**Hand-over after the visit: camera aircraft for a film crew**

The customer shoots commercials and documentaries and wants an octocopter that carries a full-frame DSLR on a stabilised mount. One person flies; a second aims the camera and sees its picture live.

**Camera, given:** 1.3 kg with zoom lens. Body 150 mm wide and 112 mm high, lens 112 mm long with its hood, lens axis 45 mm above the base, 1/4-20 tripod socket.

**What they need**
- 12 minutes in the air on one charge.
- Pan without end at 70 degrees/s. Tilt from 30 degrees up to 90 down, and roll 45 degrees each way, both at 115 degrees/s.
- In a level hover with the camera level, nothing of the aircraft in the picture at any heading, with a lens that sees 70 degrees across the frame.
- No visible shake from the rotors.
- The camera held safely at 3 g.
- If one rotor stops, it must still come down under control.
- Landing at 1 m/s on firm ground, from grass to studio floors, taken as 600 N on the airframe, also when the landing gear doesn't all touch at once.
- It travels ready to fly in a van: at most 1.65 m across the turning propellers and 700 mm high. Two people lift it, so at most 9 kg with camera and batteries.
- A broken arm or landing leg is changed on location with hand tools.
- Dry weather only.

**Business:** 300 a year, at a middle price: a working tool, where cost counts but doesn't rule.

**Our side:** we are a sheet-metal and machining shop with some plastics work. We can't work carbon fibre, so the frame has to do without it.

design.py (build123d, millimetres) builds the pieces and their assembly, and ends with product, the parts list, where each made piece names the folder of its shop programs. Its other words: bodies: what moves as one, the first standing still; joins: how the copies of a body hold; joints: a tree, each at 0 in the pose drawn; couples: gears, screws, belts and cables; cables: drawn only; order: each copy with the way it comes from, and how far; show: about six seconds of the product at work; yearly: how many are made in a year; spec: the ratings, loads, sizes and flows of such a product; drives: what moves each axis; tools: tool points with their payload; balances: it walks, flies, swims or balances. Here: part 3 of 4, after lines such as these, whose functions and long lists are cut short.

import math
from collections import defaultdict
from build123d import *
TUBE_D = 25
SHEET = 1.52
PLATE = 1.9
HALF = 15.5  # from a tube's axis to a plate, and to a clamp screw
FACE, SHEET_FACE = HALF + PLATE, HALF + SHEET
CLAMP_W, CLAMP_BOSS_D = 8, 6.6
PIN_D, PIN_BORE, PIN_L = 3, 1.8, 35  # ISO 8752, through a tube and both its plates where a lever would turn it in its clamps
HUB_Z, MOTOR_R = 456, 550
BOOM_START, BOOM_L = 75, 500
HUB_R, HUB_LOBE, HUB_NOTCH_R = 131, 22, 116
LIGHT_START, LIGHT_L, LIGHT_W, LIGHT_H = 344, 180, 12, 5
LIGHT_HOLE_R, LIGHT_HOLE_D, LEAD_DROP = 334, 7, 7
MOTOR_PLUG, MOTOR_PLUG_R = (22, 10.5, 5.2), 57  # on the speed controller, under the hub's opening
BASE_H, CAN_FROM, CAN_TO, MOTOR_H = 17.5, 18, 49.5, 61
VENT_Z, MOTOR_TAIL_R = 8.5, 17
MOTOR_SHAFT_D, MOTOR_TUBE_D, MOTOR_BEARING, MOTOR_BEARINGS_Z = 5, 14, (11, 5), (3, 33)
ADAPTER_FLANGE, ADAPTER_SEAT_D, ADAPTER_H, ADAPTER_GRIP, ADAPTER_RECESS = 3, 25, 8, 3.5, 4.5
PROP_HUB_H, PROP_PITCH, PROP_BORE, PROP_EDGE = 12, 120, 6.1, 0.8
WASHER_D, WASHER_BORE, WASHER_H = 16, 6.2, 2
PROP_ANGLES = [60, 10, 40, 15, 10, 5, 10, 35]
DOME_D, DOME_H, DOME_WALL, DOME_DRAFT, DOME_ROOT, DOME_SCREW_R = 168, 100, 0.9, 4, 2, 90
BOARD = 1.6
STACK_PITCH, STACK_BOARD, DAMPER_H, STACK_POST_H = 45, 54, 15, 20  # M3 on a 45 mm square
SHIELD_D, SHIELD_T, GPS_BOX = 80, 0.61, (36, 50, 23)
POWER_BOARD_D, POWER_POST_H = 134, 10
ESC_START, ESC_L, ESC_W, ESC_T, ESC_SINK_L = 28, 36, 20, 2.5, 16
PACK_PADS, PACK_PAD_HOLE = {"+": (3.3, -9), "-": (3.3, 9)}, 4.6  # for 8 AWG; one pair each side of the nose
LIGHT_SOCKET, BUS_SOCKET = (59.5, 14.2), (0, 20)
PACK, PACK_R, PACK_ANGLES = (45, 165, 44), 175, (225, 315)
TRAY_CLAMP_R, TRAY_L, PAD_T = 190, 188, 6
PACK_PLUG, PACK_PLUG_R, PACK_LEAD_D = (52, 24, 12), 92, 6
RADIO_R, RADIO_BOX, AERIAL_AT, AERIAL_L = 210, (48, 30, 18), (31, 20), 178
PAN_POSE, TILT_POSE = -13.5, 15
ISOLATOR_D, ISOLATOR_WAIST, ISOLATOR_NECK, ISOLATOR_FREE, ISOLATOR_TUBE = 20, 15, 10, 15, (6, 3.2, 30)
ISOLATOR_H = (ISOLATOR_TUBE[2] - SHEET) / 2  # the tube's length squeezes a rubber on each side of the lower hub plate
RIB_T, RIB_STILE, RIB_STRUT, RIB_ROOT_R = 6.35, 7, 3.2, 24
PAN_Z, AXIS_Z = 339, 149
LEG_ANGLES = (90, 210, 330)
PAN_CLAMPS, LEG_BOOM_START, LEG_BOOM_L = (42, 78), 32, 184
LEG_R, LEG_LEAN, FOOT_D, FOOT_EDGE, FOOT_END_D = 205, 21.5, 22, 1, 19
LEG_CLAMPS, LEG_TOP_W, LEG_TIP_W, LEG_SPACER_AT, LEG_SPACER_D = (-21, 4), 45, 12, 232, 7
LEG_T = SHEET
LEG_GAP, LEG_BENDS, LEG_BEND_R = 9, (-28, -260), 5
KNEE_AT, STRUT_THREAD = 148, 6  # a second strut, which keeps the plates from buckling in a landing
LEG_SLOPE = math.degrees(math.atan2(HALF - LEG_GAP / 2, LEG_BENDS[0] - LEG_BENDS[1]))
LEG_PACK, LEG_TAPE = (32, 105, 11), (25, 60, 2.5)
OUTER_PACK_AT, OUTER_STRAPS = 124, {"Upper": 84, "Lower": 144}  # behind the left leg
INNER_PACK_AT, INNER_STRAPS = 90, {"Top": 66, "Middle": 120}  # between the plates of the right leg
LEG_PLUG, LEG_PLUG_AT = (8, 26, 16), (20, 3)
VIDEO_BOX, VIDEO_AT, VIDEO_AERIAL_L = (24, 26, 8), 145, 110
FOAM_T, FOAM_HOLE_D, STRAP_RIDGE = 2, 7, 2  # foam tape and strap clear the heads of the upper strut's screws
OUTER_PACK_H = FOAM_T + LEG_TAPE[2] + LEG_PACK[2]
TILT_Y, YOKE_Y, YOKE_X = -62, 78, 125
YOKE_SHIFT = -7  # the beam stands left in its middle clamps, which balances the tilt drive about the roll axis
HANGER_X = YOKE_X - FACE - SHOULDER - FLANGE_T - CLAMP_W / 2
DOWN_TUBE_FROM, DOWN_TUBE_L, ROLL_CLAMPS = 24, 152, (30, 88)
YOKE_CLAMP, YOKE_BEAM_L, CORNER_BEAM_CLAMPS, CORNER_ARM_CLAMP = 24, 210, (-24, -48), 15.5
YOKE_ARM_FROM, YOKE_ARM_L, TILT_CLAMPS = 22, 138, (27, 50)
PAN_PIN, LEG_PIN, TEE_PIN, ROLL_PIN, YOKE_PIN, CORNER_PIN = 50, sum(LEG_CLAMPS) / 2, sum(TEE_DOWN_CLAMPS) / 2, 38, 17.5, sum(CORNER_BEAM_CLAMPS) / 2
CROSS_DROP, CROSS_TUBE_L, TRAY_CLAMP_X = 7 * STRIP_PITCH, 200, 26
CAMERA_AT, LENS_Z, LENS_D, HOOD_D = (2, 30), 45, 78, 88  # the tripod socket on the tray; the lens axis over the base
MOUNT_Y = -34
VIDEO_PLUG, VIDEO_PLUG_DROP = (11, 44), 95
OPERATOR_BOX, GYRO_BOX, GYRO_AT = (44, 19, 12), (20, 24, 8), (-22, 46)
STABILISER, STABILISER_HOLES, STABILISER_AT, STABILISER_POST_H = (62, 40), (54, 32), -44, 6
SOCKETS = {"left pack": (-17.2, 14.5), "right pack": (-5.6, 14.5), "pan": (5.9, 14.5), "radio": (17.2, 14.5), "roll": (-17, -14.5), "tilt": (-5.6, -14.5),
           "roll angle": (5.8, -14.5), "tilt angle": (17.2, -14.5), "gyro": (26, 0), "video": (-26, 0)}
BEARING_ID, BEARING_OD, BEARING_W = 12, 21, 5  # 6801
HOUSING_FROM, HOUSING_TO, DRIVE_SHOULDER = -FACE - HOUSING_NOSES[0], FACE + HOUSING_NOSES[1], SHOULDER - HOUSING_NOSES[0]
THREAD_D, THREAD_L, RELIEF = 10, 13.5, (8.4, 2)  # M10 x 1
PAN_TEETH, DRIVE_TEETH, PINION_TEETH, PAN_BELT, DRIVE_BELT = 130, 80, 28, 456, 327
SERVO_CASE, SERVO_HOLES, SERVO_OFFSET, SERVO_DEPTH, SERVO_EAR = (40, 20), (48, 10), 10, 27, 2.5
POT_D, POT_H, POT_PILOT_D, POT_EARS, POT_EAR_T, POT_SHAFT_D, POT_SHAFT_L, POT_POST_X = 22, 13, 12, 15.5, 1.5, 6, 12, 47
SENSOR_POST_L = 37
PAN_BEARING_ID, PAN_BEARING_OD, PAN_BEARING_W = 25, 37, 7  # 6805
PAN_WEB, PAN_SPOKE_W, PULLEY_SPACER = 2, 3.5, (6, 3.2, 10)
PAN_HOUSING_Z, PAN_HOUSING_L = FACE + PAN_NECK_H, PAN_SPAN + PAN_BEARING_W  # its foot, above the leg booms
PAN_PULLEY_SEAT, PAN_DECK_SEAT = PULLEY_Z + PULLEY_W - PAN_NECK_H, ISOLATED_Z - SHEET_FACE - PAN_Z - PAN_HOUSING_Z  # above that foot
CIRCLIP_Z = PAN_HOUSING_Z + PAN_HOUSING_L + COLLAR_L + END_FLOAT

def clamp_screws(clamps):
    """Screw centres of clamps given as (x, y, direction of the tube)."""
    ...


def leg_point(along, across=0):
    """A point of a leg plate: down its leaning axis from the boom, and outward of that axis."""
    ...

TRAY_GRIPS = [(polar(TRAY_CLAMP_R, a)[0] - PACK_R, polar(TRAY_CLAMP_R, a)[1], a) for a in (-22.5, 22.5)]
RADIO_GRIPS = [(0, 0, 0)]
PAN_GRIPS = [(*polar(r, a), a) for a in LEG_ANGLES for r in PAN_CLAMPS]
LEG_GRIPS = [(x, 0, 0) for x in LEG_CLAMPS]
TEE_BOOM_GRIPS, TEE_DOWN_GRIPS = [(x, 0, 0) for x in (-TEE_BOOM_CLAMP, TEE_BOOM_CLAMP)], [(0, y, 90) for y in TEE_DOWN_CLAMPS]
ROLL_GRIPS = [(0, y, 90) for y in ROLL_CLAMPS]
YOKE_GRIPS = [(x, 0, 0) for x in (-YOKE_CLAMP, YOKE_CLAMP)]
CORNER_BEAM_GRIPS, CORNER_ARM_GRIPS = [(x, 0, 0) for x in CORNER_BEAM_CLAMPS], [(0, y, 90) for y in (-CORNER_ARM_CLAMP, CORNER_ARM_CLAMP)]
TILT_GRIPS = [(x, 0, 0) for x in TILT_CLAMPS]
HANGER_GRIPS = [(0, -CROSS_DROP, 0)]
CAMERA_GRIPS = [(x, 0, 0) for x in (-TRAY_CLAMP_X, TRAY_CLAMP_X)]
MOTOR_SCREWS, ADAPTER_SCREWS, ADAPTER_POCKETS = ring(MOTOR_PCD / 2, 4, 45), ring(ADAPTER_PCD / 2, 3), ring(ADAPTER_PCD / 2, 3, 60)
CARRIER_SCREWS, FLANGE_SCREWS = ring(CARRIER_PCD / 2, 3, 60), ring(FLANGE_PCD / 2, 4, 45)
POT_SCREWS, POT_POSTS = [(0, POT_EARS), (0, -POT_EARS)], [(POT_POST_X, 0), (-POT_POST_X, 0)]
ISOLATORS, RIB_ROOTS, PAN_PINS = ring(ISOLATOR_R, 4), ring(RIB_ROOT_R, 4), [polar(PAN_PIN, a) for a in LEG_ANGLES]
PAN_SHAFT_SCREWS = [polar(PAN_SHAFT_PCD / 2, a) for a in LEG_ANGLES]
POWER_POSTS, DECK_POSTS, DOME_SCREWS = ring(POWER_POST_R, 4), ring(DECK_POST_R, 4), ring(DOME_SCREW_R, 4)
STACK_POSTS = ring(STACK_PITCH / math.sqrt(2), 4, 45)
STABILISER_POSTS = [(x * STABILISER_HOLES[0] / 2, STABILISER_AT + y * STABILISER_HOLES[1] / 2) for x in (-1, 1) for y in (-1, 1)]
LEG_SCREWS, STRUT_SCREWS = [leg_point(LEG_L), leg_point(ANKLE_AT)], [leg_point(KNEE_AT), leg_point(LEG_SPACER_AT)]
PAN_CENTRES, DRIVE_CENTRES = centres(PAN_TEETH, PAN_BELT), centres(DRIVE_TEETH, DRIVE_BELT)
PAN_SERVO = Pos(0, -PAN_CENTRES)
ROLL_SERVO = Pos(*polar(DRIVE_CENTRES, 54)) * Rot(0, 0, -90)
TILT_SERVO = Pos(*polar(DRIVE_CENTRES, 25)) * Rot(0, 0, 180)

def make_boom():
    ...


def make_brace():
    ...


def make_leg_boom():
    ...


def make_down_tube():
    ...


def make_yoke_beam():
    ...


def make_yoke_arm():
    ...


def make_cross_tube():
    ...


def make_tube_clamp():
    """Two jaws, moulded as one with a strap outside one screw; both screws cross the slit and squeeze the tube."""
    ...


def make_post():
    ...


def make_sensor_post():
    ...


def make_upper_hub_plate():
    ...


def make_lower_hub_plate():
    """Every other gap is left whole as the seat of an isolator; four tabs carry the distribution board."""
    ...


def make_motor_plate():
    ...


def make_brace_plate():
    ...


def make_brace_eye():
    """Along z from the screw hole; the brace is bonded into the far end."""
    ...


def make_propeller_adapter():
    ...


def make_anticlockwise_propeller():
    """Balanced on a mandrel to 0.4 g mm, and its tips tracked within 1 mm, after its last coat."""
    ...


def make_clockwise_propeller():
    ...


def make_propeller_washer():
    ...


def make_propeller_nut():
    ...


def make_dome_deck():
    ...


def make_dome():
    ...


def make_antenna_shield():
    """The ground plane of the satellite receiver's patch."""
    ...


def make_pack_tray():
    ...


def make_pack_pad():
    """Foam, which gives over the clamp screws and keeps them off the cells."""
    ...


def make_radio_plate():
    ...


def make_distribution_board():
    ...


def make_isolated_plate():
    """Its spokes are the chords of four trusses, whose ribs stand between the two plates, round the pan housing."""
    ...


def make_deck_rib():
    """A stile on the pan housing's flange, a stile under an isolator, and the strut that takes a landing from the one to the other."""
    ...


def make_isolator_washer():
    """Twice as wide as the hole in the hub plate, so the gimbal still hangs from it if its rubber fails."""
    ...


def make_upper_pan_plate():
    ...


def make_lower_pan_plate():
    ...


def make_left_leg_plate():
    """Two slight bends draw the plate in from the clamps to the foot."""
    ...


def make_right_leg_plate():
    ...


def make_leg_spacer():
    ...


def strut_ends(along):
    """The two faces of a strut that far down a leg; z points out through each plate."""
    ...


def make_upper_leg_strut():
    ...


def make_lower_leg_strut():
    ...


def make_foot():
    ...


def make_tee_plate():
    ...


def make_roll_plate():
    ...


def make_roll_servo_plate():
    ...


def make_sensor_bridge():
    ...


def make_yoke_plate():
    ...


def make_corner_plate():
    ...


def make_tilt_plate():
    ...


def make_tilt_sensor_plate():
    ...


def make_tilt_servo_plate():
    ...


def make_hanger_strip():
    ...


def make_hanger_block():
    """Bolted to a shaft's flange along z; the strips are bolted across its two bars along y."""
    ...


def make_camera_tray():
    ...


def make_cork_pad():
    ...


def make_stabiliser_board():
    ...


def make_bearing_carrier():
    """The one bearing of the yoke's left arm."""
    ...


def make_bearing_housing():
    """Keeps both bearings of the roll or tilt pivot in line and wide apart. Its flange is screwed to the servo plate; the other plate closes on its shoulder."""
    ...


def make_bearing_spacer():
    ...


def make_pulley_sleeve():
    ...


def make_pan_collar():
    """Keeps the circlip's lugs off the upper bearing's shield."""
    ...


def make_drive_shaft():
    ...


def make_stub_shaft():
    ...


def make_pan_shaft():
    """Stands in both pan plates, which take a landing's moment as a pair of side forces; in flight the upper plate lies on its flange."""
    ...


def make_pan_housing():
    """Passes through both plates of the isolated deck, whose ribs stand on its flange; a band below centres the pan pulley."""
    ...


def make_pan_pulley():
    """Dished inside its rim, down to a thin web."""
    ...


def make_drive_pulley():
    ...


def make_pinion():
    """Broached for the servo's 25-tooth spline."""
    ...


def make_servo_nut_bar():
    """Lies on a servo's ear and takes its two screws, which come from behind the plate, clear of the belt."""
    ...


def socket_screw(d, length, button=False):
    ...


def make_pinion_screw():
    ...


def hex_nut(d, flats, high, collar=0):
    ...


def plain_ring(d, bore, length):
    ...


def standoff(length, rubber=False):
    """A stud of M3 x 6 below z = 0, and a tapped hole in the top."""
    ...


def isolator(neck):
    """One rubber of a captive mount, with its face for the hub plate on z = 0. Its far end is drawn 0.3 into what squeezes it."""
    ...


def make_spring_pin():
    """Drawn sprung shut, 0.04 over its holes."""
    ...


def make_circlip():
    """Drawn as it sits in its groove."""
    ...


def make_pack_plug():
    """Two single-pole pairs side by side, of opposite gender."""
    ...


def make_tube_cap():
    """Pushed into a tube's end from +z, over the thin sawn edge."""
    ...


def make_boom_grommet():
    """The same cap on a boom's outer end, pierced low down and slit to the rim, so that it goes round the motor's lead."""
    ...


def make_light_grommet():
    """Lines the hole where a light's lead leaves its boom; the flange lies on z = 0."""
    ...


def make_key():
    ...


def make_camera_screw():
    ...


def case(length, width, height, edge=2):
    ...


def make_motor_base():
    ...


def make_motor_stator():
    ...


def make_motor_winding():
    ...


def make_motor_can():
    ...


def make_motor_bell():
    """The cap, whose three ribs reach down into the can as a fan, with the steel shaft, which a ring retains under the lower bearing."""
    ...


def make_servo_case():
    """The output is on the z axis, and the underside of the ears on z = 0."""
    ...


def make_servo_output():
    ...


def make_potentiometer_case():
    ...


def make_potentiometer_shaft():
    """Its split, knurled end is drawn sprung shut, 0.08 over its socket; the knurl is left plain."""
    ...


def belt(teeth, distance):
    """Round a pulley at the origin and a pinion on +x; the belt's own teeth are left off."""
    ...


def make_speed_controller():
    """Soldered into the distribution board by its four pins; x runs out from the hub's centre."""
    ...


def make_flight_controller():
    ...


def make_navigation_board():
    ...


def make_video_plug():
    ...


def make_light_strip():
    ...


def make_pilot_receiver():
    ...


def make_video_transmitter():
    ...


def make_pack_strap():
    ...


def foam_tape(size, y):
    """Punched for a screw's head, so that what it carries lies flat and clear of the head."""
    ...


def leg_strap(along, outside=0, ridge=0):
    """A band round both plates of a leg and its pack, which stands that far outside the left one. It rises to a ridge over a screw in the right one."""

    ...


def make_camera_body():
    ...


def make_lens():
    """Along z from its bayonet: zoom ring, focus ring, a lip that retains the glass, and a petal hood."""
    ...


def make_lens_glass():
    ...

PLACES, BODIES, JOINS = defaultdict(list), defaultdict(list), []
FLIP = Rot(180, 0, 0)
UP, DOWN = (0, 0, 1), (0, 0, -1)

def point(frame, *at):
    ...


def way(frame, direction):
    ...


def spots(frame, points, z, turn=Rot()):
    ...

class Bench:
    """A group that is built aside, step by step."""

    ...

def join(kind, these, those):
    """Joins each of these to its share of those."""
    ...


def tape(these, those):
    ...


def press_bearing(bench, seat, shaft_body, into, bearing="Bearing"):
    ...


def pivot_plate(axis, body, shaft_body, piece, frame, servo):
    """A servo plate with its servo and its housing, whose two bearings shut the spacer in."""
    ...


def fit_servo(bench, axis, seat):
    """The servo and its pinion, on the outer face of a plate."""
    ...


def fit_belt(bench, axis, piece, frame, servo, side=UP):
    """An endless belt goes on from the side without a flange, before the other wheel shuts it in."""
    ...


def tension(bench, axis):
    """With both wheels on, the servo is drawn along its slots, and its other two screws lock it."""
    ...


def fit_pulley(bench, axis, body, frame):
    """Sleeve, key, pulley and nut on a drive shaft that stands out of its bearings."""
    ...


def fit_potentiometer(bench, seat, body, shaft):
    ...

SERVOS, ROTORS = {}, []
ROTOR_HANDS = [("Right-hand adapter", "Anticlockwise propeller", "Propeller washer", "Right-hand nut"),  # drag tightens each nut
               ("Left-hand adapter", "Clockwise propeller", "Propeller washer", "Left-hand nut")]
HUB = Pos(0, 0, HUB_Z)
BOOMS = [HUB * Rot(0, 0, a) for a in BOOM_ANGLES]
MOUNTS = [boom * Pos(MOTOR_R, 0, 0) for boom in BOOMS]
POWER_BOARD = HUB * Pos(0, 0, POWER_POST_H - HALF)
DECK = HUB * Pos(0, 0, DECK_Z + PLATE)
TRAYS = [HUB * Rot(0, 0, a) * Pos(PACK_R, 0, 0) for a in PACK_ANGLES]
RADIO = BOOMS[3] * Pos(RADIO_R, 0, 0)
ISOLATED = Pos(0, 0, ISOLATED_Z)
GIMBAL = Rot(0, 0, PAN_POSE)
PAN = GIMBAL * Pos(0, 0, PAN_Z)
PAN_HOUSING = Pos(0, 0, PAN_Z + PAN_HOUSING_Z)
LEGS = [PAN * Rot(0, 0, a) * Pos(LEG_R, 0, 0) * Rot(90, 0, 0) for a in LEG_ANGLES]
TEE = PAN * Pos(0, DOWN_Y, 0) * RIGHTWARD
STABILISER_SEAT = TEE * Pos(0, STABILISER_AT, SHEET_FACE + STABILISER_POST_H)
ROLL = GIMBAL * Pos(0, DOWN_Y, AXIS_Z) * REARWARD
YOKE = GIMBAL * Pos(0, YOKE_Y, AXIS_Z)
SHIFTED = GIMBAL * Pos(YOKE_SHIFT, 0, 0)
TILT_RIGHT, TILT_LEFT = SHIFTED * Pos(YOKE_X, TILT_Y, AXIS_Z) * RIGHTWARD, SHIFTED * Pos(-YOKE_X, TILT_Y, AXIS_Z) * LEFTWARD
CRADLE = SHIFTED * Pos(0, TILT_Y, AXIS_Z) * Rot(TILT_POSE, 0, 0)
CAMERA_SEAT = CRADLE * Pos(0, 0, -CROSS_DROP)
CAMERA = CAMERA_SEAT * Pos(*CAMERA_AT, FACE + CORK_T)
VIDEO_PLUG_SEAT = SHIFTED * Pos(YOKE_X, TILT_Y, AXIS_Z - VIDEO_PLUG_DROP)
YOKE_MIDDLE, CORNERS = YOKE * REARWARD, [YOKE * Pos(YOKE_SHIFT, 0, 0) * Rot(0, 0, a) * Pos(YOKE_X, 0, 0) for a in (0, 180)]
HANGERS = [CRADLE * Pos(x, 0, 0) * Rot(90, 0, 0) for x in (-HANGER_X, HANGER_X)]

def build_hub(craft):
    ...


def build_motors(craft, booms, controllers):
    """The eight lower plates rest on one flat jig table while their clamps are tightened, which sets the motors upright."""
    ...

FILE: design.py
def build_dome(craft):
    stack, level = Bench("board stack", "airframe"), DAMPER_H
    stack.fit("Dome deck", [DECK * Pos(0, 0, -PLATE)])
    stack.fit("Rubber standoff", spots(DECK, STACK_POSTS, 0), 8)
    stack.fit("Locknut M3", spots(DECK, STACK_POSTS, -PLATE, FLIP), 8)
    for board in ("Flight controller", "Navigation board"):
        stack.fit(board, [DECK * Pos(0, 0, level)], 5)
        stack.fit("Standoff 20", spots(DECK, STACK_POSTS, level + BOARD), 8)
        level += BOARD + STACK_POST_H
    shield = stack.fit("Antenna shield", [DECK * Pos(0, 0, level)], 5)
    stack.screw("Button screw M3x6", spots(DECK, STACK_POSTS, level + SHIELD_T))
    tape(stack.fit("Satellite receiver", [DECK * Pos(0, 0, level + SHIELD_T)], 5), shield)
    craft.take([stack], UP, 20)
    craft.screw("Button screw M3x8", spots(DECK, DECK_POSTS, 0))
    craft.fit("Dome", [DECK], DOME_H)
    craft.screw("Button screw M3x8", spots(DECK, DOME_SCREWS, DOME_WALL))
    for x, y in DOME_SCREWS:
        craft.slip("Locknut M3", DECK * Pos(x, y, -PLATE) * FLIP, [0, 0, -8], [round(x), round(y), 0])


def build_trays(craft):
    trays = craft.fit("Pack tray", [tray * Pos(0, 0, HALF) for tray in TRAYS])
    craft.bolt("Screw M3x40", HUB, [point(tray, *p) for tray in TRAYS for p in clamp_screws(TRAY_GRIPS)], FACE, -HALF)
    join("glue", craft.fit("Pack pad", [tray * Pos(0, 0, FACE) for tray in TRAYS]), trays)
    plate = craft.fit("Radio plate", [RADIO * Pos(0, 0, -FACE)], 10, DOWN)
    craft.bolt("Screw M3x40", RADIO, clamp_screws(RADIO_GRIPS), HALF, -FACE)
    tape(craft.fit("Pilot receiver", [RADIO * Pos(0, 0, -FACE)], AERIAL_L, DOWN), plate)
    return trays


def build_pan_stage(gimbal):
    gimbal.fit("Lower pan plate", [PAN * Pos(0, 0, -SHEET_FACE)])
    booms = gimbal.lay("Leg boom", [PAN * Rot(0, 0, a) * Pos(LEG_BOOM_START, 0, 0) for a in LEG_ANGLES], UP, 25)
    pivot = Bench("pan pivot", "pan stage")
    shaft = pivot.fit("Pan shaft", [PAN])
    pivot.fit("Upper pan plate", [PAN * Pos(0, 0, HALF)], 82)
    pivot.screw("Button screw M3x6", spots(PAN, PAN_SHAFT_SCREWS, FACE))
    fit_servo(pivot, "pan", PAN * Pos(0, 0, FACE) * PAN_SERVO)
    gimbal.take([pivot], UP, 40)
    gimbal.pin(PAN, PAN_PINS, booms)
    gimbal.bolt("Screw M3x40", PAN, clamp_screws(PAN_GRIPS), FACE, -SHEET_FACE)
    return booms, shaft


def leg_seat(leg, along, side, outer):
    """On the outer or inner face of the left (1) or right (-1) plate, between its two bends; z points away from the plate."""
    face = leg * Pos(0, LEG_BENDS[0], side * HALF) * Rot(side * LEG_SLOPE, 0, 0) * Pos(0, -LEG_BENDS[0], side * LEG_T * outer) * Rot(0, 0, LEG_LEAN) * Pos(0, -along, 0)
    return face if (side > 0) == outer else face * FLIP


PACK_FOAM, INNER_PACK, VIDEO_FOAM = leg_seat(LEGS[1], OUTER_PACK_AT, 1, True), leg_seat(LEGS[2], INNER_PACK_AT, 1, False), leg_seat(LEGS[2], VIDEO_AT, -1, True)
OUTER_PACK, VIDEO_SEAT = PACK_FOAM * Pos(0, 0, FOAM_T), VIDEO_FOAM * Pos(0, 0, FOAM_T)

def build_legs(gimbal, booms):
    for leg, boom, seat, straps in zip(LEGS, booms, (None, OUTER_PACK, INNER_PACK), ((), OUTER_STRAPS, INNER_STRAPS)):
        left = gimbal.fit("Left leg plate", [leg], 20)
        if seat is INNER_PACK:
            pad = gimbal.fit("Pack tape", [seat], 5)
            join("glue", pad, left)
        for piece, at in zip(("Foot", "Leg spacer"), LEG_SCREWS):
            gimbal.fit(piece, [leg * Pos(*at, -LEG_GAP / 2)], 12, DOWN)
        for piece, at in zip(("Upper leg strut", "Lower leg strut"), STRUT_SCREWS):
            gimbal.fit(piece, [leg * Pos(*at)], 12, DOWN)
        right = gimbal.fit("Right leg plate", [leg], 20, DOWN)
        gimbal.pin(leg, [(LEG_PIN, 0)], [boom])
        gimbal.bolt("Screw M3x40", leg, clamp_screws(LEG_GRIPS), HALF + LEG_T, -HALF - LEG_T)
        for screw, at in zip(("Bright screw M3x20", "Button screw M3x20"), LEG_SCREWS):
            gimbal.bolt(screw, leg, [at], LEG_GAP / 2 + LEG_T, -LEG_GAP / 2 - LEG_T)
        for screw, along in (("Button screw M3x6", KNEE_AT), ("Bright screw M3x6", LEG_SPACER_AT)):
            for end in strut_ends(along):
                gimbal.screw(screw, [leg * Pos(*leg_point(along)) * end * Pos(0, 0, LEG_T)])
        if seat is OUTER_PACK:
            foam = gimbal.fit("Pack foam", [PACK_FOAM], 5)
            pad = gimbal.fit("Pack tape", [seat], 5)
            join("glue", foam, left)
            join("glue", pad, foam)
        if straps:
            pack = gimbal.slip("Gimbal pack", seat * Pos(0, 0, LEG_TAPE[2]), way(seat, (0, 0, 2.5)), way(seat, (LEG_TOP_W, 0, 0)))  # peeled off its tape, it leaves by the leg's outer edge
            tape(pack, pad)
            tape(gimbal.fit("Gimbal plug", [leg * Pos(*LEG_PLUG_AT, -HALF)], 18, (1, 0, 0)), right)  # only the socket is taped; the pair is one piece
        for strap in straps:
            join("tie", [gimbal.wind(f"{strap} leg strap", leg)], left)  # closed by its hook-and-loop overlap
    foam = gimbal.fit("Transmitter foam", [VIDEO_FOAM], 5)
    tape(foam, right)
    tape(gimbal.fit("Video transmitter", [VIDEO_SEAT], 10), foam)


def build_down_tube(gimbal):
    right = Bench("right tee plate", "pan stage")
    right.fit("Tee plate", [TEE * Pos(0, 0, HALF)])
    right.fit("Standoff 6", spots(TEE, STABILISER_POSTS, SHEET_FACE), 8)
    right.fit("Locknut M3", spots(TEE, STABILISER_POSTS, HALF, FLIP), 8)
    left = gimbal.fit("Tee plate", [TEE * Pos(0, 0, -SHEET_FACE)], 10, DOWN)
    down = gimbal.lay("Down tube", [ROLL * Pos(0, DOWN_TUBE_FROM, 0) * Rot(0, 0, 90)], way(TEE, UP), 40)
    gimbal.take([right], way(TEE, UP), 15)
    gimbal.pin(TEE, [(0, TEE_PIN)], down, PIN_L / 2 - SHEET_FACE)
    gimbal.bolt("Screw M3x40", TEE, clamp_screws(TEE_BOOM_GRIPS + TEE_DOWN_GRIPS), SHEET_FACE, -SHEET_FACE)
    tape(gimbal.fit("Operator receiver", [TEE * Pos(0, TEE_PIN, -SHEET_FACE) * FLIP], 10), left)
    gimbal.fit("Stabiliser board", [STABILISER_SEAT], 5)
    gimbal.screw("Button screw M3x6", spots(TEE, STABILISER_POSTS, SHEET_FACE + STABILISER_POST_H + BOARD))
    return down


def build_roll_pivot(gimbal, down):
    rear = pivot_plate("roll", "pan stage", "yoke", "Roll servo plate", ROLL, ROLL_SERVO)
    rear.fit("Sensor post", spots(ROLL, POT_POSTS, FACE), 5)
    rear.screw("Button screw M3x8", spots(ROLL, POT_POSTS, HALF, FLIP))
    gimbal.fit("Roll plate", [ROLL * Pos(0, 0, -SHEET_FACE)], 15, DOWN)
    gimbal.take([rear], way(ROLL, UP), 40)
    gimbal.pin(ROLL, [(0, ROLL_PIN)], down)
    gimbal.bolt("Screw M3x40", ROLL * FLIP, [(x, -y) for x, y in clamp_screws(ROLL_GRIPS)], SHEET_FACE, -FACE)
    spindle = Bench("roll shaft", "yoke")
    shaft = spindle.fit("Drive shaft", [ROLL * Pos(0, 0, HOUSING_FROM)])
    spindle.fit("Yoke plate", [YOKE_MIDDLE * Pos(0, 0, HALF)], 5, DOWN)
    spindle.screw("Screw M3x6", spots(YOKE_MIDDLE, FLANGE_SCREWS, HALF, FLIP))
    beam = spindle.lay("Yoke beam", [YOKE * Pos(YOKE_SHIFT - YOKE_BEAM_L / 2, 0, 0)], way(ROLL, DOWN), 20)
    spindle.fit("Yoke plate", [YOKE_MIDDLE * Pos(0, 0, -FACE)], 10, DOWN)
    spindle.pin(YOKE_MIDDLE * FLIP, [(YOKE_PIN, 0)], beam)
    spindle.bolt("Screw M3x40", YOKE_MIDDLE, clamp_screws(YOKE_GRIPS), FACE, -FACE)
    gimbal.take([spindle], way(ROLL, DOWN), 72)
    fit_belt(gimbal, "roll", "Drive belt", ROLL, ROLL_SERVO)
    fit_pulley(gimbal, "roll", "yoke", ROLL)
    bridge = Bench("sensor bridge", "pan stage")
    bridge.fit("Sensor bridge", [ROLL * Pos(0, 0, FACE + SENSOR_POST_L)])
    fit_potentiometer(bridge, ROLL * Pos(0, 0, FACE + SENSOR_POST_L + PLATE), "yoke", shaft)
    gimbal.take([bridge], way(ROLL, UP), 14)
    gimbal.screw("Button screw M3x8", spots(ROLL, POT_POSTS, FACE + SENSOR_POST_L + PLATE))
    return beam


def hanger(name, piece, pivot, seat):
    """A hanger block on the flange of its shaft."""
    bench, block = Bench(name, "cradle"), pivot * Pos(0, 0, HANGER_X - YOKE_X - CLAMP_W / 2) * Rot(0, 0, 90)
    bench.shaft = bench.fit(piece, [pivot * Pos(0, 0, seat)])
    bench.fit("Hanger block", [block], 5, DOWN)
    bench.screw("Screw M3x12", spots(block, FLANGE_SCREWS, 0, FLIP))
    return bench


def build_yoke(gimbal, beam):
    gimbal.body = "yoke"
    for side, frame, corner, turn in zip(("right", "left"), (TILT_RIGHT, TILT_LEFT), CORNERS, (TILT_POSE, -TILT_POSE)):
        arm, pivot = Bench(f"{side} yoke arm", "yoke"), frame * Rot(0, 0, turn)
        arm.fit("Tilt plate", [frame * Pos(0, 0, -SHEET_FACE)])
        if side == "right":
            outer, spindle = pivot_plate("tilt", "yoke", "cradle", "Tilt servo plate", frame, TILT_SERVO), hanger("right hanger", "Drive shaft", pivot, HOUSING_FROM)
        else:
            outer, spindle = Bench("tilt sensor plate", "yoke"), hanger("left hanger", "Stub shaft", pivot, -FACE)
            carrier = arm.fit("Bearing carrier", [frame * Pos(0, 0, -FACE)], 8)
            arm.screw("Button screw M3x6", spots(frame, CARRIER_SCREWS, -SHEET_FACE, FLIP))
            join("press", [press_bearing(arm, frame * Pos(0, 0, -FACE), "cradle", carrier)], spindle.shaft)
            outer.fit("Tilt sensor plate", [frame * Pos(0, 0, HALF)])
            fit_potentiometer(outer, frame * Pos(0, 0, FACE), "cradle", spindle.shaft)
        arm.lay("Yoke arm", [frame * Pos(YOKE_ARM_FROM, 0, 0)], way(frame, UP), 20)
        arm.take([outer], way(frame, UP), 40)
        arm.bolt("Screw M3x40", frame * FLIP, clamp_screws(TILT_GRIPS), SHEET_FACE, -FACE)
        arm.take([spindle], way(frame, DOWN), 72)
        if side == "right":
            fit_belt(arm, "tilt", "Drive belt", frame, TILT_SERVO)
            fit_pulley(arm, "tilt", "cradle", pivot)
        gimbal.fit("Corner plate", [corner * Pos(0, 0, -SHEET_FACE)], 10, DOWN)
        gimbal.take([arm], way(GIMBAL, (0, -1, 0)), 60)
        gimbal.fit("Corner plate", [corner * Pos(0, 0, HALF)], 10)
        gimbal.pin(corner, [(CORNER_PIN, 0)], beam)
        gimbal.bolt("Screw M3x40", corner, clamp_screws(CORNER_BEAM_GRIPS + CORNER_ARM_GRIPS), SHEET_FACE, -SHEET_FACE)


def build_cradle(gimbal):
    gimbal.body, across, downward = "cradle", CRADLE * Rot(90, 0, 0), way(CRADLE, (0, 0, -150))
    gimbal.fit("Hanger strip", [at * Pos(0, 0, -FACE) for at in HANGERS], 150, (0, -1, 0))
    gimbal.lay("Cross tube", [CAMERA_SEAT * Pos(-CROSS_TUBE_L / 2, 0, 0)], way(across, UP), 40)
    gimbal.fit("Hanger strip", [at * Pos(0, 0, HALF) for at in HANGERS], 10)
    bolts = [(x + side, y) for side in (-HANGER_X, HANGER_X) for x, y in clamp_screws([(0, 0, 0)] + HANGER_GRIPS)]
    gimbal.screw("Screw M3x40", spots(across, bolts, FACE))
    gimbal.steps.append({"put": [gimbal.place("Locknut M3", at) for at in spots(across, bolts, -FACE, FLIP)], "path": [way(across, (0, 0, -8)), downward]})
    tray = gimbal.fit("Camera tray", [CAMERA_SEAT * Pos(0, 0, HALF)], 10)
    gimbal.bolt("Screw M3x40", CAMERA_SEAT, clamp_screws(CAMERA_GRIPS), FACE, -HALF)
    join("glue", gimbal.fit("Cork pad", [CAMERA_SEAT * Pos(0, 0, FACE)], 5), tray)
    tape(gimbal.fit("Gyro unit", [CAMERA_SEAT * Pos(*GYRO_AT, HALF) * FLIP], 5), tray)


def build_isolated_deck(gimbal, shaft):  # it floats a little on its rubber, but counts as part of the airframe
    deck, bearings = Bench("isolated deck", "airframe"), Bench("pan bearings", "airframe")
    housing = bearings.fit("Pan housing", [PAN_HOUSING])
    for seat in (PAN_HOUSING, PAN_HOUSING * Pos(0, 0, PAN_HOUSING_L) * FLIP):
        press_bearing(bearings, seat, "pan stage", housing, "Pan bearing")
    deck.fit("Isolated plate", [ISOLATED * Pos(0, 0, HALF)])
    deck.fit("Deck rib", [ISOLATED * Rot(0, 0, a) * Rot(90, 0, 0) * Pos(0, 0, -RIB_T / 2) for a in range(0, 360, 90)], 5, (0, -1, 0))
    deck.screw("Button screw M3x8", spots(ISOLATED, RIB_ROOTS, SHEET_FACE))
    deck.fit("Isolated plate", [ISOLATED * Pos(0, 0, -SHEET_FACE)], 5, DOWN)
    deck.screw("Button screw M3x8", spots(ISOLATED, ISOLATORS, -SHEET_FACE, FLIP))
    deck.take([bearings], DOWN, 40)
    deck.fit("Pulley spacer", spots(PAN_HOUSING, RIB_ROOTS, PAN_PULLEY_SEAT), 30, DOWN)
    SERVOS["pan"]["pulley"] = deck.fit("Pan pulley", [PAN_HOUSING * Pos(0, 0, PAN_PULLEY_SEAT) * FLIP], 22)[0]
    deck.screw("Screw M3x25", spots(PAN_HOUSING, RIB_ROOTS, PAN_PULLEY_SEAT - PAN_WEB, FLIP))
    fit_belt(deck, "pan", "Pan belt", PAN, PAN_SERVO, DOWN)
    gimbal.take([deck], UP, 78)
    gimbal.fit("Pan collar", [PAN_HOUSING * Pos(0, 0, PAN_HOUSING_L)], 10, body="pan stage")
    join("snap", gimbal.fit("Circlip", [PAN * Pos(0, 0, CIRCLIP_Z)], 6, body="pan stage"), shaft)
    tension(gimbal, "pan")


def hang(craft, gimbal):
    """A steel screw goes through each washer and tube into a rib: the rubber is only ever squeezed, in flight above the hub plate and in a landing below it."""
    craft.take([gimbal], DOWN, 30)
    for x, y in ISOLATORS:
        craft.slip("Isolator washer", HUB * Pos(x, y, ISOLATOR_H - HALF), [0, 0, 2], [round(x), round(y), 0])
    craft.screw("Steel screw M3x40", spots(HUB, ISOLATORS, ISOLATOR_H - HALF + SHEET))


def make_ready(craft, trays):
    """Camera, propellers and flight packs go on last."""
    lens = CAMERA * Pos(0, MOUNT_Y, LENS_Z) * Rot(90, 0, 0)
    unit = [craft.place(piece, at, "cradle") for piece, at in (("Camera body", CAMERA), ("Lens", lens), ("Lens glass", lens))]
    craft.steps.append({"put": unit, "path": [way(CAMERA, (0, 0, 3)), way(CAMERA, (0, -150, 0))]})
    craft.fit("Camera screw", [CAMERA_SEAT * Pos(*CAMERA_AT, HALF) * FLIP], 12, body="cradle")
    craft.fit("Video plug", [VIDEO_PLUG_SEAT], 40, (0, -1, 0), "yoke")
    seats = [Pos(*point(mount, 0, 0, SHEET_FACE + MOTOR_H + ADAPTER_H)) * Rot(0, 0, a) for mount, a in zip(MOUNTS, PROP_ANGLES)]
    for layer, z in enumerate((0, PROP_HUB_H, PROP_HUB_H + WASHER_H), 1):
        craft.step([craft.place(ROTOR_HANDS[k % 2][layer], seat * Pos(0, 0, z), f"rotor {k + 1}") for k, seat in enumerate(seats)], UP, 25)
    packs = craft.fit("Flight pack", [tray * Pos(0, 0, FACE + PAD_T) for tray in TRAYS])
    straps = [craft.wind("Pack strap", tray * Pos(0, 0, HALF)) for tray in TRAYS]
    join("tie", straps, packs)  # closed by its hook-and-loop overlap
    join("tie", straps, trays)


def build():
    craft, gimbal = Bench("craft", "airframe"), Bench("gimbal", "pan stage")
    build_motors(craft, *build_hub(craft))
    build_dome(craft)
    trays = build_trays(craft)
    booms, shaft = build_pan_stage(gimbal)
    build_legs(gimbal, booms)
    down = build_down_tube(gimbal)
    build_yoke(gimbal, build_roll_pivot(gimbal, down))
    build_cradle(gimbal)
    build_isolated_deck(gimbal, shaft)
    hang(craft, gimbal)
    make_ready(craft, trays)
    return craft.steps


ORDER = build()


# ================================================================ wiring
def run(body, frame, *stations):
    """Stations (x, y, z, and the heading there) of a lead, in a frame on one body."""
    return [[body, point(frame, *s[:3]), way(frame, Vector(*s[3:]).normalized())] for s in stations]


def lead(d, cores, colour, *runs):
    """A station is added in the middle of each sharp turn, which keeps the turn round."""
    stations, through = [station for stations in runs for station in stations], []
    for (body, *a), (next_body, *b) in zip(stations, stations[1:]):
        through.append([body, *a])
        p, u, q, v = (Vector(*xyz) for xyz in a + b)
        if body == next_body and (turn := u.get_angle(v)) > 50:
            pull = (q - p).length / math.cos(math.radians(turn / 4)) ** 2
            through += run(body, Pos(), (*((p + q) / 2 + (u - v) * pull / 8), *((q - p) * 6 - (u + v) * pull)))
    return {"d": d, "cores": cores, "finish": f"{colour} plastic", "through": through + stations[-1:]}


def socket(name, reach=14):
    """Into a socket of the stabiliser board."""
    return run("pan stage", STABILISER_SEAT, (*SOCKETS[name], BOARD + reach, 0, 0, -1), (*SOCKETS[name], BOARD, 0, 0, -1))


def from_servo(axis):
    return run(SERVOS[axis]["on"], SERVOS[axis]["seat"], (-SERVO_OFFSET - SERVO_CASE[0] / 2, 0, 5 - SERVO_DEPTH, -1, 0, 0))


def over_tilt(x):
    """Up from the tilt axis, so that the lead only bends as the cradle turns."""
    return run("cradle", CRADLE, (x, 0, 0, 0, -0.3, 1))


def over_roll(y, side):
    """Up from the roll axis in front of the yoke, and back to the down tube."""
    return run("yoke", GIMBAL, (28 * side, y, AXIS_Z - 9, -side, 0, 0), (0, y, AXIS_Z, -side, 0, 1.5)) + run("pan stage", GIMBAL, (0, 2 * y - 20, AXIS_Z + 80, 0.8, 0.4, 1))


def boom_leads(boom):
    board, end, vent = POWER_POST_H - HALF + BOARD, BOOM_START + BOOM_L, SHEET_FACE + VENT_Z
    phases = run("airframe", boom, (MOTOR_PLUG_R + MOTOR_PLUG[0] / 2, 0, board + ESC_T + MOTOR_PLUG[2] / 2, 1, 0, 0), (BOOM_START + 50, 0, -LEAD_DROP, 1, 0, 0), (end + 2, 0, -LEAD_DROP, 1, 0, 0),
                 (end + 19, 0, (vent - LEAD_DROP) / 2, 0, 0, 1), (end + 2, 0, vent, -1, 0, 0), (MOTOR_R + MOTOR_TAIL_R, 0, vent, -1, 0, 0))
    light = run("airframe", boom, (*LIGHT_SOCKET, board, 0, 0, 1), (LIGHT_SOCKET[0] + 4, LIGHT_SOCKET[1] - 7, 7, 0.5, -1, 0), (BOOM_START + 2, 1, 7, 1, 0, 0), (LIGHT_HOLE_R - 14, 0, 7, 1, 0, 0),
                (LIGHT_HOLE_R, 0, TUBE_D / 2, 1, 0, 1.3), (LIGHT_START, 0, TUBE_D / 2 + 3, 1, 0, 0))
    return [lead(4.5, 3, "black", phases), lead(1.6, 2, "black", light)]


def pack_leads(tray, side):
    """From a flight pack to its plug, and from the plug to the distribution board; side is -1 on the left and 1 on the right."""
    end, top, plug, z = -PACK[1] / 2, FACE + PAD_T + PACK[2], PACK_PLUG_R - PACK_R, SHEET_FACE + PACK_PLUG[2] / 2
    for pole, colour, y in (("+", "red", -PACK_PLUG[1] / 4 * side), ("-", "black", PACK_PLUG[1] / 4 * side)):
        high = top - (10 if y > 0 else 24)
        yield lead(PACK_LEAD_D, 1, colour, run("airframe", tray, (0, end, high, 0, -1, 0), (-19, end - 19, high, -1, 0, 0), (-38, end, high, 0, 1, 0),
                                          (-38, y - 20, z + (9 if y > 0 else 2), 0, 1, -0.25), (plug + PACK_PLUG[0] / 2, y, z, -1, 0, 0)))
        x, y_pad = PACK_PADS[pole]
        yield lead(PACK_LEAD_D, 1, colour, run("airframe", tray, (plug - PACK_PLUG[0] / 2, y, z, -1, 0, 0), (ESC_START + ESC_SINK_L - PACK_R, y, z + 1, -1, 0, 0)),
                   run("airframe", POWER_BOARD, (side * x, y_pad, BOARD + 3, 0, 0, -1), (side * x, y_pad, BOARD, 0, 0, -1)))


def stack_leads():
    edge, first = STACK_BOARD / 2 - 1.5, DAMPER_H + BOARD + 3.5
    second, shield = first + BOARD + STACK_POST_H, DAMPER_H + 2 * (BOARD + STACK_POST_H) + SHIELD_T
    return [
        lead(2.5, 5, "black", run("airframe", POWER_BOARD, (*BUS_SOCKET, BOARD, 0, 0, 1)), run("airframe", DECK, (14, 43, -4, 0, 0.2, 1), (8, 41, 11, -0.5, -0.5, 1), (0, edge, first, 0, -1, 0))),
        lead(3, 10, "grey", run("airframe", DECK, (edge, 0, first, 1, 0, 0), (edge + 11, 0, (first + second) / 2, 0, 0, 1), (edge, 0, second, -1, 0, 0))),
        lead(2, 4, "black", run("airframe", DECK, (-edge, 0, second, -1, 0, 0), (-SHIELD_D / 2 - 6, 0, shield - 3, 0, 0, 1), (-GPS_BOX[0] / 2, 0, shield + 11, 1, 0, 0))),
        lead(2, 3, "black", run("airframe", DECK, (-edge, 0, first, -1, 0, 0), (-48, 14, 0, -0.2, 0, -1), (-75, 8, -22, -1, 0, -0.1), (-HUB_NOTCH_R - 4, 8, -26, -1, 0, -0.2)),
             run("airframe", RADIO, (-30, 12, -FACE - 8, 1, -0.4, -0.2), (5, 0, -FACE - RADIO_BOX[2] / 2, 1, 0, 0))),
    ]


def leg_pack_leads(leg, seat, name, *under_stage):
    """A gimbal pack's lead leaves its top, loops up outside the leg into its plug, and goes on under the leg boom."""
    (x, y), z, (width, length, high) = LEG_PLUG_AT, LEG_PLUG[2] / 2 - HALF, LEG_PACK
    start, rise = ((0, length / 2, LEG_TAPE[2] + high / 2, 0, 1, 0), 14) if seat is OUTER_PACK else ((width / 2, length / 2 - 8, LEG_TAPE[2] + high / 2, 1, 0, 0), 0)
    return [lead(3.5, 2, "red", run("pan stage", seat, start),
                 run("pan stage", leg, (x + 28, y - 8, rise, 0.1, 1, -0.4), (x + 29, y + 14, z + 4, 0, 1, -0.3), (x + 14, y + 28, z, -1, 0, 0), (x, y + LEG_PLUG[1] / 2, z, 0, -1, 0))),
            lead(3.5, 2, "red", run("pan stage", leg, (x, y - LEG_PLUG[1] / 2, z, 0, -1, 0), (x - 16, y - 29, z, -1, 0, 0), (-100, -26, z, -1, 0, 0)), run("pan stage", PAN, *under_stage), socket(name))]


def to_transmitter(y):
    return run("pan stage", LEGS[2], (-90, -24 + y, -22, 1, -0.1, 0), (-15, -80 + 2 * y, -24, 0.5, -1, 0)) + run("pan stage", VIDEO_SEAT, (-VIDEO_BOX[0] / 2, -y, VIDEO_BOX[2] / 2, 1, 0, 0))


def gimbal_leads():
    """Leads pass the hanger strips over or under the yoke's beam, beyond their sweep; the cable ties that keep them there are left off."""
    pot, z = -YOKE_X - FACE - POT_H, AXIS_Z
    return [
        *leg_pack_leads(LEGS[1], OUTER_PACK, "left pack", (-30, 22, -28, 1, 1, 0), (35, 62, -28, 1, 1, 0), (53, 90, -29, 0, 1, 0)),
        *leg_pack_leads(LEGS[2], INNER_PACK, "right pack", (60, 0, -28, 0, 1, 0), (58, 98, -29, 0, 1, 0)),
        lead(2.4, 3, "orange", from_servo("pan"), run("pan stage", PAN, (-44, -PAN_CENTRES, -19, 0, 0, -1), (-28, 4 - PAN_CENTRES, -33, 1, 0.4, 0), (35, 0, -34, 0.4, 1, 0), (62, 105, -34, 0, 1, 0)), socket("pan")),
        lead(2.4, 3, "orange", from_servo("roll"), run("pan stage", GIMBAL, (-30, 96, z + 114, 1, -0.6, 0), (35, 86, z + 116, 1, 0, 0.2), (51, 95, z + 126, 0, 1, 0.6)), socket("roll")),
        lead(2.4, 3, "orange", from_servo("tilt"), run("yoke", SHIFTED, (YOKE_X - 20, 60, z + 32, -1, 0, 0), (80, 57, z + 28, -1, -0.2, -0.5)), over_roll(51, 1),
             run("pan stage", GIMBAL, (55, 102, z + 118, 0, 1, 0.8)), socket("tilt")),
        lead(2, 3, "black", run("pan stage", ROLL, (0, POT_D / 2, FACE + SENSOR_POST_L + PLATE + 9, 0, 1, 0)), run("pan stage", GIMBAL, (52, 140, z + 116, 0.2, -0.7, 1)), socket("roll angle")),
        lead(3, 3, "black", run("yoke", SHIFTED, (pot, TILT_Y, z + 6, -1, 0, 0.7), (pot - 26, TILT_Y, z + 17, -1, 0, 0), (pot - 45, TILT_Y, z + 2, 0, 0, -1), (pot - 24, TILT_Y, z - 14, 1, 0, 0),
                             (pot + 4, TILT_Y + 30, z - 24, 0.2, 1, -0.2), (-YOKE_X - 4, 30, z - 28, 0.2, 1, 0), (-HANGER_X, 68, z - 29, 1, 0, 0), (-52, 52, z - 19, 1, -0.4, 0.4)), over_roll(47, -1),
             run("pan stage", GIMBAL, (58, 118, z + 116, 0, 1, 0.6)), socket("tilt angle")),
        lead(2, 3, "black", run("pan stage", TEE, (OPERATOR_BOX[0] / 2, TEE_PIN, -SHEET_FACE - 6, 1, 0, 0), (44, -36, 0, 0, 0, 1), (32, -31, 49, -1, 0.2, 0)), socket("radio")),
        lead(2, 4, "black", run("cradle", CAMERA_SEAT, (GYRO_AT[0] + GYRO_BOX[0] / 2, GYRO_AT[1] + 4, HALF - 4, 1, 0, 0), (60, 44, HALF - 4, 1, -0.4, 0), (82, 24, 38, 0, -0.7, 1)), over_tilt(82),
             run("yoke", SHIFTED, (HANGER_X - 6, TILT_Y + 25, z + 42, 0.4, 1, -0.1), (YOKE_X - 22, 22, z + 34, -0.1, 1, -0.1), (80, 46, z + 28, -1, 0, -0.5)), over_roll(43, 1),
             run("pan stage", GIMBAL, (62, 125, z + 126, 0, 1, 0.7)), socket("gyro")),
        lead(3, 2, "black", run("cradle", CAMERA, (66, -2, 22, 1, 0, 0)), run("cradle", CRADLE, (81, 16, -24, 0, -1, 0.3)), over_tilt(78),
             run("yoke", SHIFTED, (YOKE_X - 14, TILT_Y - 22, z + 52, 1, -0.6, -0.2), (YOKE_X, TILT_Y - 36, z, 0, 0, -1)), run("yoke", VIDEO_PLUG_SEAT, (0, 0, VIDEO_PLUG[1], 0, 0, -1))),
        lead(3, 2, "black", run("yoke", VIDEO_PLUG_SEAT, (0, 0, 0, 0, 0, -1), (0, 20, -16, 0, 1, -0.2), (0, 72, -24, 0, 1, 0), (0, 104, 4, 0, 0.6, 1), (0, 150, 8, 0, 1, -0.2), (0, 176, 26, 0, 0, 1),
                             (-8, 150, 56, -0.6, -1, 0.4)), run("yoke", SHIFTED, (HANGER_X, 70, z - 30, -1, -0.4, 0.1), (62, 46, z - 19, -1, -0.5, 0.4)), over_roll(39, 1),
             run("pan stage", PAN, (40, 30, -44, 0.6, -1, 0.1)), to_transmitter(-4)),
        lead(2, 2, "red", backward(socket("video")), run("pan stage", PAN, (54, 76, -40, 0, -1, 0), (70, 5, -42, 0.3, -1, 0.1)), to_transmitter(3)),
    ]


def backward(stations):
    """The same run, taken from its other end."""
    return [[body, at, [-v for v in heading]] for body, at, heading in stations[::-1]]


# Rails
#   Flight, 14.8 V, 64 A in hover and 200 A at most: two 4S packs in parallel, by 8 AWG leads and 150 A anti-spark AS150 plugs to J1 of the distribution board.
#     The packs are charged and flown as a pair, and plugged in only within 0.2 V of each other. Pulling the plugs cuts all eight drives; the pilot's radio disarms them in use.
#     The rail has no fuse, which would stop every rotor at once; a pack's own protection opens on a short or an overcharge, never on low voltage.
#     Divider R2, R3 gives the flight controller the rail's voltage: its buzzer and the telemetry warn at 14 V, and it lands by itself at 13.2 V.
#   Lights, 14.8 V, 0.4 A: from the flight rail through fuse F1.
#   Avionics, 5 V, 0.5 A: converter U1 on the distribution board, by the five-core lead (5 V, ground, I2C, pack voltage) from J2 to the flight controller.
#   Gimbal, 7.4 V, 7.5 A at most: two 2S packs in parallel, by 18 AWG twin leads and XT60 plugs to J1 and J2 of the stabiliser board, each with a 10 A fuse. No wire crosses the pan joint.
#     Divider R5, R6 gives the stabiliser its packs' voltage: it levels the camera and stops at 6.6 V.
#   Gimbal logic, 5 V, 0.1 A: regulator U2 on the stabiliser board.
# Loads
#   Motors 1 to 8, 25 A at most: 40 A speed controllers on J11 to J18, set over I2C; three 16 AWG phases in one sleeve through each boom to an MR30 plug on the controller. Sensorless, no brakes.
#   Light strips 1 to 8: J21 to J28; a twin lead through each boom.
#   Navigation board: ribbon from the flight controller. Satellite receiver: four cores from the navigation board. Pilot's receiver: three cores from the flight controller.
#   Pan, roll and tilt servos, 2.5 A at stall: J3, J4 and J5 of the stabiliser board, three cores each.
#   Roll and tilt potentiometers: analogue inputs J6 and J7, three cores each. Operator's receiver: J8, three cores. Gyro unit, whose compass keeps the pan heading from drifting: I2C on J9, four cores.
#   Video transmitter: twin lead from J10; its signal comes from the camera, which has its own cell, by a screened lead with an RCA plug under the right arm.
CABLES = [*[cable for boom in BOOMS for cable in boom_leads(boom)], *pack_leads(TRAYS[0], -1), *pack_leads(TRAYS[1], 1), *stack_leads(), *gimbal_leads()]


def copies(piece, shape):
    return [at * shape for at in PLACES[piece]]


if __name__ == "__main__":
    assembly = Compound(children=[
        *copies("Boom", make_boom()),  # Boom
        *copies("Brace", make_brace()),  # Brace
        *copies("Leg boom", make_leg_boom()),  # Leg boom
        *copies("Down tube", make_down_tube()),  # Down tube
        *copies("Yoke beam", make_yoke_beam()),  # Yoke beam
        *copies("Yoke arm", make_yoke_arm()),  # Yoke arm
        *copies("Cross tube", make_cross_tube()),  # Cross tube
        *copies("Tube clamp", make_tube_clamp()),  # Tube clamp
        *copies("White tube clamp", make_tube_clamp()),  # White tube clamp
        *copies("Post", make_post()),  # Post
        *copies("Sensor post", make_sensor_post()),  # Sensor post
        *copies("Lower hub plate", make_lower_hub_plate()),  # Lower hub plate
        *copies("Upper hub plate", make_upper_hub_plate()),  # Upper hub plate
        *copies("Motor plate", make_motor_plate()),  # Motor plate
        *copies("Brace plate", make_brace_plate()),  # Brace plate
        *copies("Dome deck", make_dome_deck()),  # Dome deck
        *copies("Antenna shield", make_antenna_shield()),  # Antenna shield
        *copies("Pack tray", make_pack_tray()),  # Pack tray
        *copies("Radio plate", make_radio_plate()),  # Radio plate
        *copies("Isolated plate", make_isolated_plate()),  # Isolated plate
        *copies("Deck rib", make_deck_rib()),  # Deck rib
        *copies("Isolator washer", make_isolator_washer()),  # Isolator washer
        *copies("Upper pan plate", make_upper_pan_plate()),  # Upper pan plate
        *copies("Lower pan plate", make_lower_pan_plate()),  # Lower pan plate
        *copies("Tee plate", make_tee_plate()),  # Tee plate
        *copies("Roll plate", make_roll_plate()),  # Roll plate
        *copies("Roll servo plate", make_roll_servo_plate()),  # Roll servo plate
        *copies("Sensor bridge", make_sensor_bridge()),  # Sensor bridge
        *copies("Yoke plate", make_yoke_plate()),  # Yoke plate
        *copies("Corner plate", make_corner_plate()),  # Corner plate
        *copies("Tilt plate", make_tilt_plate()),  # Tilt plate
        *copies("Tilt sensor plate", make_tilt_sensor_plate()),  # Tilt sensor plate
        *copies("Tilt servo plate", make_tilt_servo_plate()),  # Tilt servo plate
        *copies("Hanger strip", make_hanger_strip()),  # Hanger strip
        *copies("Camera tray", make_camera_tray()),  # Camera tray
        *copies("Brace eye", make_brace_eye()),  # Brace eye
        *copies("Right-hand adapter", make_propeller_adapter()),  # Right-hand adapter
        *copies("Left-hand adapter", make_propeller_adapter()),  # Left-hand adapter
        *copies("Anticlockwise propeller", make_anticlockwise_propeller()),  # Anticlockwise propeller
        *copies("Clockwise propeller", make_clockwise_propeller()),  # Clockwise propeller
        *copies("Propeller washer", make_propeller_washer()),  # Propeller washer
        *copies("Right-hand nut", make_propeller_nut()),  # Right-hand nut
        *copies("Left-hand nut", make_propeller_nut()),  # Left-hand nut
        *copies("Servo nut bar", make_servo_nut_bar()),  # Servo nut bar
        *copies("Dome", make_dome()),  # Dome
        *copies("Pack pad", make_pack_pad()),  # Pack pad
        *copies("Cork pad", make_cork_pad()),  # Cork pad
        *copies("Distribution board", make_distribution_board()),  # Distribution board
        *copies("Stabiliser board", make_stabiliser_board()),  # Stabiliser board

        *copies("Left leg plate", make_left_leg_plate()),  # Left leg plate
        *copies("Right leg plate", make_right_leg_plate()),  # Right leg plate
        *copies("Leg spacer", make_leg_spacer()),  # Leg spacer
        *copies("Upper leg strut", make_upper_leg_strut()),  # Upper leg strut
        *copies("Lower leg strut", make_lower_leg_strut()),  # Lower leg strut
        *copies("Foot", make_foot()),  # Foot
        *copies("Hanger block", make_hanger_block()),  # Hanger block
        *copies("Bearing carrier", make_bearing_carrier()),  # Bearing carrier
        *copies("Bearing housing", make_bearing_housing()),  # Bearing housing
        *copies("Bearing spacer", make_bearing_spacer()),  # Bearing spacer
        *copies("Pulley sleeve", make_pulley_sleeve()),  # Pulley sleeve
        *copies("Pan collar", make_pan_collar()),  # Pan collar
        *copies("Drive shaft", make_drive_shaft()),  # Drive shaft
        *copies("Stub shaft", make_stub_shaft()),  # Stub shaft
        *copies("Pan shaft", make_pan_shaft()),  # Pan shaft
        *copies("Pan housing", make_pan_housing()),  # Pan housing
        *copies("Pan pulley", make_pan_pulley()),  # Pan pulley
        *copies("Drive pulley", make_drive_pulley()),  # Drive pulley
        *copies("Pinion", make_pinion()),  # Pinion
        *copies("Motor base", make_motor_base()),  # Motor base
        *copies("Motor stator", make_motor_stator()),  # Motor stator
        *copies("Motor winding", make_motor_winding()),  # Motor winding
        *copies("Motor can", make_motor_can()),  # Motor can
        *copies("Motor bell", make_motor_bell()),  # Motor bell
        *copies("Servo case", make_servo_case()),  # Servo case
        *copies("Servo output", make_servo_output()),  # Servo output
        *copies("Potentiometer case", make_potentiometer_case()),  # Potentiometer case
        *copies("Potentiometer shaft", make_potentiometer_shaft()),  # Potentiometer shaft
        *copies("Speed controller", make_speed_controller()),  # Speed controller
        *copies("Flight controller", make_flight_controller()),  # Flight controller
        *copies("Navigation board", make_navigation_board()),  # Navigation board
        *copies("Light strip", make_light_strip()),  # Light strip
        *copies("Pilot receiver", make_pilot_receiver()),  # Pilot receiver
        *copies("Video transmitter", make_video_transmitter()),  # Video transmitter
        *copies("Pack strap", make_pack_strap()),  # Pack strap
        *copies("Camera body", make_camera_body()),  # Camera body
        *copies("Lens", make_lens()),  # Lens
        *copies("Lens glass", make_lens_glass()),  # Lens glass
        *copies("Camera screw", make_camera_screw()),  # Camera screw
        *copies("Video plug", make_video_plug()),  # Video plug
        *copies("Tube cap", make_tube_cap()),  # Tube cap
        *copies("Boom grommet", make_boom_grommet()),  # Boom grommet
        *copies("Light grommet", make_light_grommet()),  # Light grommet
        *copies("Pinion screw", make_pinion_screw()),  # Pinion screw
        *copies("Isolator", isolator(SHEET)),  # Isolator
        *copies("Isolator ring", isolator(0)),  # Isolator ring
        *copies("Isolator tube", plain_ring(*ISOLATOR_TUBE)),  # Isolator tube
        *copies("Pulley spacer", plain_ring(*PULLEY_SPACER)),  # Pulley spacer
        *copies("Circlip", make_circlip()),  # Circlip
        *copies("Spring pin", make_spring_pin()),  # Spring pin
        *copies("Key", make_key()),  # Key
        *copies("Motor bearing", plain_ring(MOTOR_BEARING[0], MOTOR_SHAFT_D, MOTOR_BEARING[1])),  # Motor bearing
        *copies("Bearing outer ring", plain_ring(BEARING_OD, 15.4, BEARING_W)),  # Bearing outer ring
        *copies("Bearing inner ring", plain_ring(14.9, BEARING_ID, BEARING_W)),  # Bearing inner ring
        *copies("Pan bearing outer ring", plain_ring(PAN_BEARING_OD, 29.3, PAN_BEARING_W)),  # Pan bearing outer ring
        *copies("Pan bearing inner ring", plain_ring(28.8, PAN_BEARING_ID, PAN_BEARING_W)),  # Pan bearing inner ring
        *copies("Pan belt", belt(PAN_TEETH, PAN_CENTRES)),  # Pan belt
        *copies("Drive belt", belt(DRIVE_TEETH, DRIVE_CENTRES)),  # Drive belt
        *copies("Flight pack", case(*PACK, 4)),  # Flight pack
        *copies("Gimbal pack", case(*LEG_PACK, 3)),  # Gimbal pack
        *copies("Pack tape", case(*LEG_TAPE, 0.5)),  # Pack tape
        *copies("Pack foam", foam_tape(LEG_TAPE, OUTER_PACK_AT - KNEE_AT)),  # Pack foam
        *copies("Transmitter foam", foam_tape(VIDEO_BOX, KNEE_AT - VIDEO_AT)),  # Transmitter foam
        *copies("Motor plug", case(*MOTOR_PLUG, 1.5)),  # Motor plug
        *copies("Pack plug", make_pack_plug()),  # Pack plug
        *copies("Gimbal plug", case(*LEG_PLUG, 1.5)),  # Gimbal plug
        *copies("Satellite receiver", case(*GPS_BOX, 3)),  # Satellite receiver
        *copies("Operator receiver", case(*OPERATOR_BOX)),  # Operator receiver
        *copies("Gyro unit", case(*GYRO_BOX, 1)),  # Gyro unit
        *copies("Top leg strap", leg_strap(INNER_STRAPS["Top"])),  # Top leg strap
        *copies("Upper leg strap", leg_strap(OUTER_STRAPS["Upper"], OUTER_PACK_H)),  # Upper leg strap
        *copies("Middle leg strap", leg_strap(INNER_STRAPS["Middle"])),  # Middle leg strap
        *copies("Lower leg strap", leg_strap(OUTER_STRAPS["Lower"], OUTER_PACK_H, STRAP_RIDGE)),  # Lower leg strap
        *copies("Standoff 6", standoff(STABILISER_POST_H)),  # Standoff 6
        *copies("Standoff 10", standoff(POWER_POST_H)),  # Standoff 10
        *copies("Standoff 20", standoff(STACK_POST_H)),  # Standoff 20
        *copies("Rubber standoff", standoff(DAMPER_H, rubber=True)),  # Rubber standoff
        *copies("Screw M3x6", socket_screw(3, 6)),  # Screw M3x6
        *copies("Screw M3x8", socket_screw(3, 8)),  # Screw M3x8
        *copies("Screw M3x12", socket_screw(3, 12)),  # Screw M3x12
        *copies("Screw M3x25", socket_screw(3, 25)),  # Screw M3x25
        *copies("Screw M3x40", socket_screw(3, 40)),  # Screw M3x40
        *copies("Steel screw M3x40", socket_screw(3, 40)),  # Steel screw M3x40
        *copies("Button screw M3x6", socket_screw(3, 6, button=True)),  # Button screw M3x6
        *copies("Button screw M3x8", socket_screw(3, 8, button=True)),  # Button screw M3x8
        *copies("Button screw M3x20", socket_screw(3, 20, button=True)),  # Button screw M3x20
        *copies("Bright screw M3x6", socket_screw(3, 6, button=True)),  # Bright screw M3x6
        *copies("Bright screw M3x20", socket_screw(3, 20, button=True)),  # Bright screw M3x20
        *copies("Locknut M3", hex_nut(3, 5.5, 2.4, 1.6)),  # Locknut M3
        *copies("Shaft nut", hex_nut(THREAD_D, 16, 8.4, 3)),  # Shaft nut
    ])

BLACK, ANODISED, BRIGHT = "#161718 plastic", "#161718 anodised", "aluminium"
MOTOR = "brushless outrunner motor, 46 mm can, 4010 stator, 560 rpm/V, 14.8 V 400 W, 12 slots 14 poles, with two 685ZZ bearings and a 600 mm lead"
SERVO = "digital servo, standard size, metal gears, continuous turn, 7.4 V, 1.8 N m at stall, 460 deg/s, 25T spline"
POT = "servo potentiometer 5k, 22 mm, 6 mm split knurled shaft"
DSLR = "DSLR camera with zoom lens and hood"


def made(material, finish, *names):
    return {name: {"folder": name.lower().replace(" ", "_").replace("-", "_"), "material": material, "finish": finish} for name in names}


def bought(name, finish, grams, **more):
    return {"bought": name, "finish": finish, "grams": grams, **more}


def thread(d, pitch, start, end, at=((0, 0),), male=False, **hand):
    return [{"male": male, "d": d, "pitch": pitch, "from": [x, y, start], "to": [x, y, end], **hand} for x, y in at]


def standoff_threads(length):
    return thread(3, 0.5, 0, -6, male=True) + thread(3, 0.5, length, max(length - 6, 1))


PIECES = {
    **made("aluminium 6061-T6", ANODISED, "Brace eye", "Leg spacer", "Upper leg strut", "Lower leg strut", "Hanger block", "Bearing carrier", "Bearing housing", "Pan pulley", "Drive pulley", "Pinion", "Antenna shield"),
    **made("aluminium 7075-T6", ANODISED, "Boom", "Leg boom", "Down tube", "Yoke beam", "Yoke arm", "Cross tube", "Left leg plate", "Right leg plate", "Upper pan plate",
           "Roll servo plate", "Tilt servo plate", "Yoke plate", "Hanger strip", "Camera tray", "Lower hub plate", "Upper hub plate", "Motor plate", "Isolated plate", "Deck rib",
           "Isolator washer", "Pan shaft", "Pan housing", "Lower pan plate", "Tee plate", "Roll plate", "Corner plate", "Tilt plate"),
    **made("aluminium 6061-T6", BRIGHT, "Post", "Sensor post", "Propeller washer", "Right-hand nut", "Left-hand nut", "Servo nut bar", "Bearing spacer", "Pulley sleeve", "Pan collar"),
    **made("aluminium 7075-T6", BRIGHT, "Brace", "Right-hand adapter", "Left-hand adapter", "Drive shaft", "Stub shaft"),
    **made("phenolic laminate", BLACK, "Brace plate", "Dome deck", "Pack tray", "Radio plate", "Sensor bridge", "Tilt sensor plate"),
    **made("PA6-GF30", BLACK, "Tube clamp"),
    "White tube clamp": {"folder": "tube_clamp", "material": "PA6-GF30", "finish": "white plastic"},
    **made("beech", "beech", "Anticlockwise propeller", "Clockwise propeller"),
    **made("PETG", "clear", "Dome"),
    **made("acetal (POM)", BLACK, "Foot"),
    **made("foam", "black rubber", "Pack pad"),
    **made("cork", "cork", "Cork pad"),
    **made("FR4", "green plastic", "Distribution board", "Stabiliser board"),
    "Motor base": bought(MOTOR, BRIGHT, 17, threads=thread(3, 0.5, 0, 5, MOTOR_SCREWS)),
    "Motor stator": bought(MOTOR, "steel", 38),
    "Motor winding": bought(MOTOR, "copper", 24),
    "Motor bearing": bought(MOTOR, "steel", 2),
    "Motor can": bought(MOTOR, "#1d2124 paint", 37),
    "Motor bell": bought(MOTOR, BRIGHT, 17.5, threads=thread(3, 0.5, MOTOR_H, MOTOR_H - 5, ADAPTER_SCREWS)),
    "Servo case": bought(SERVO, "#1c2f55 paint", 57),
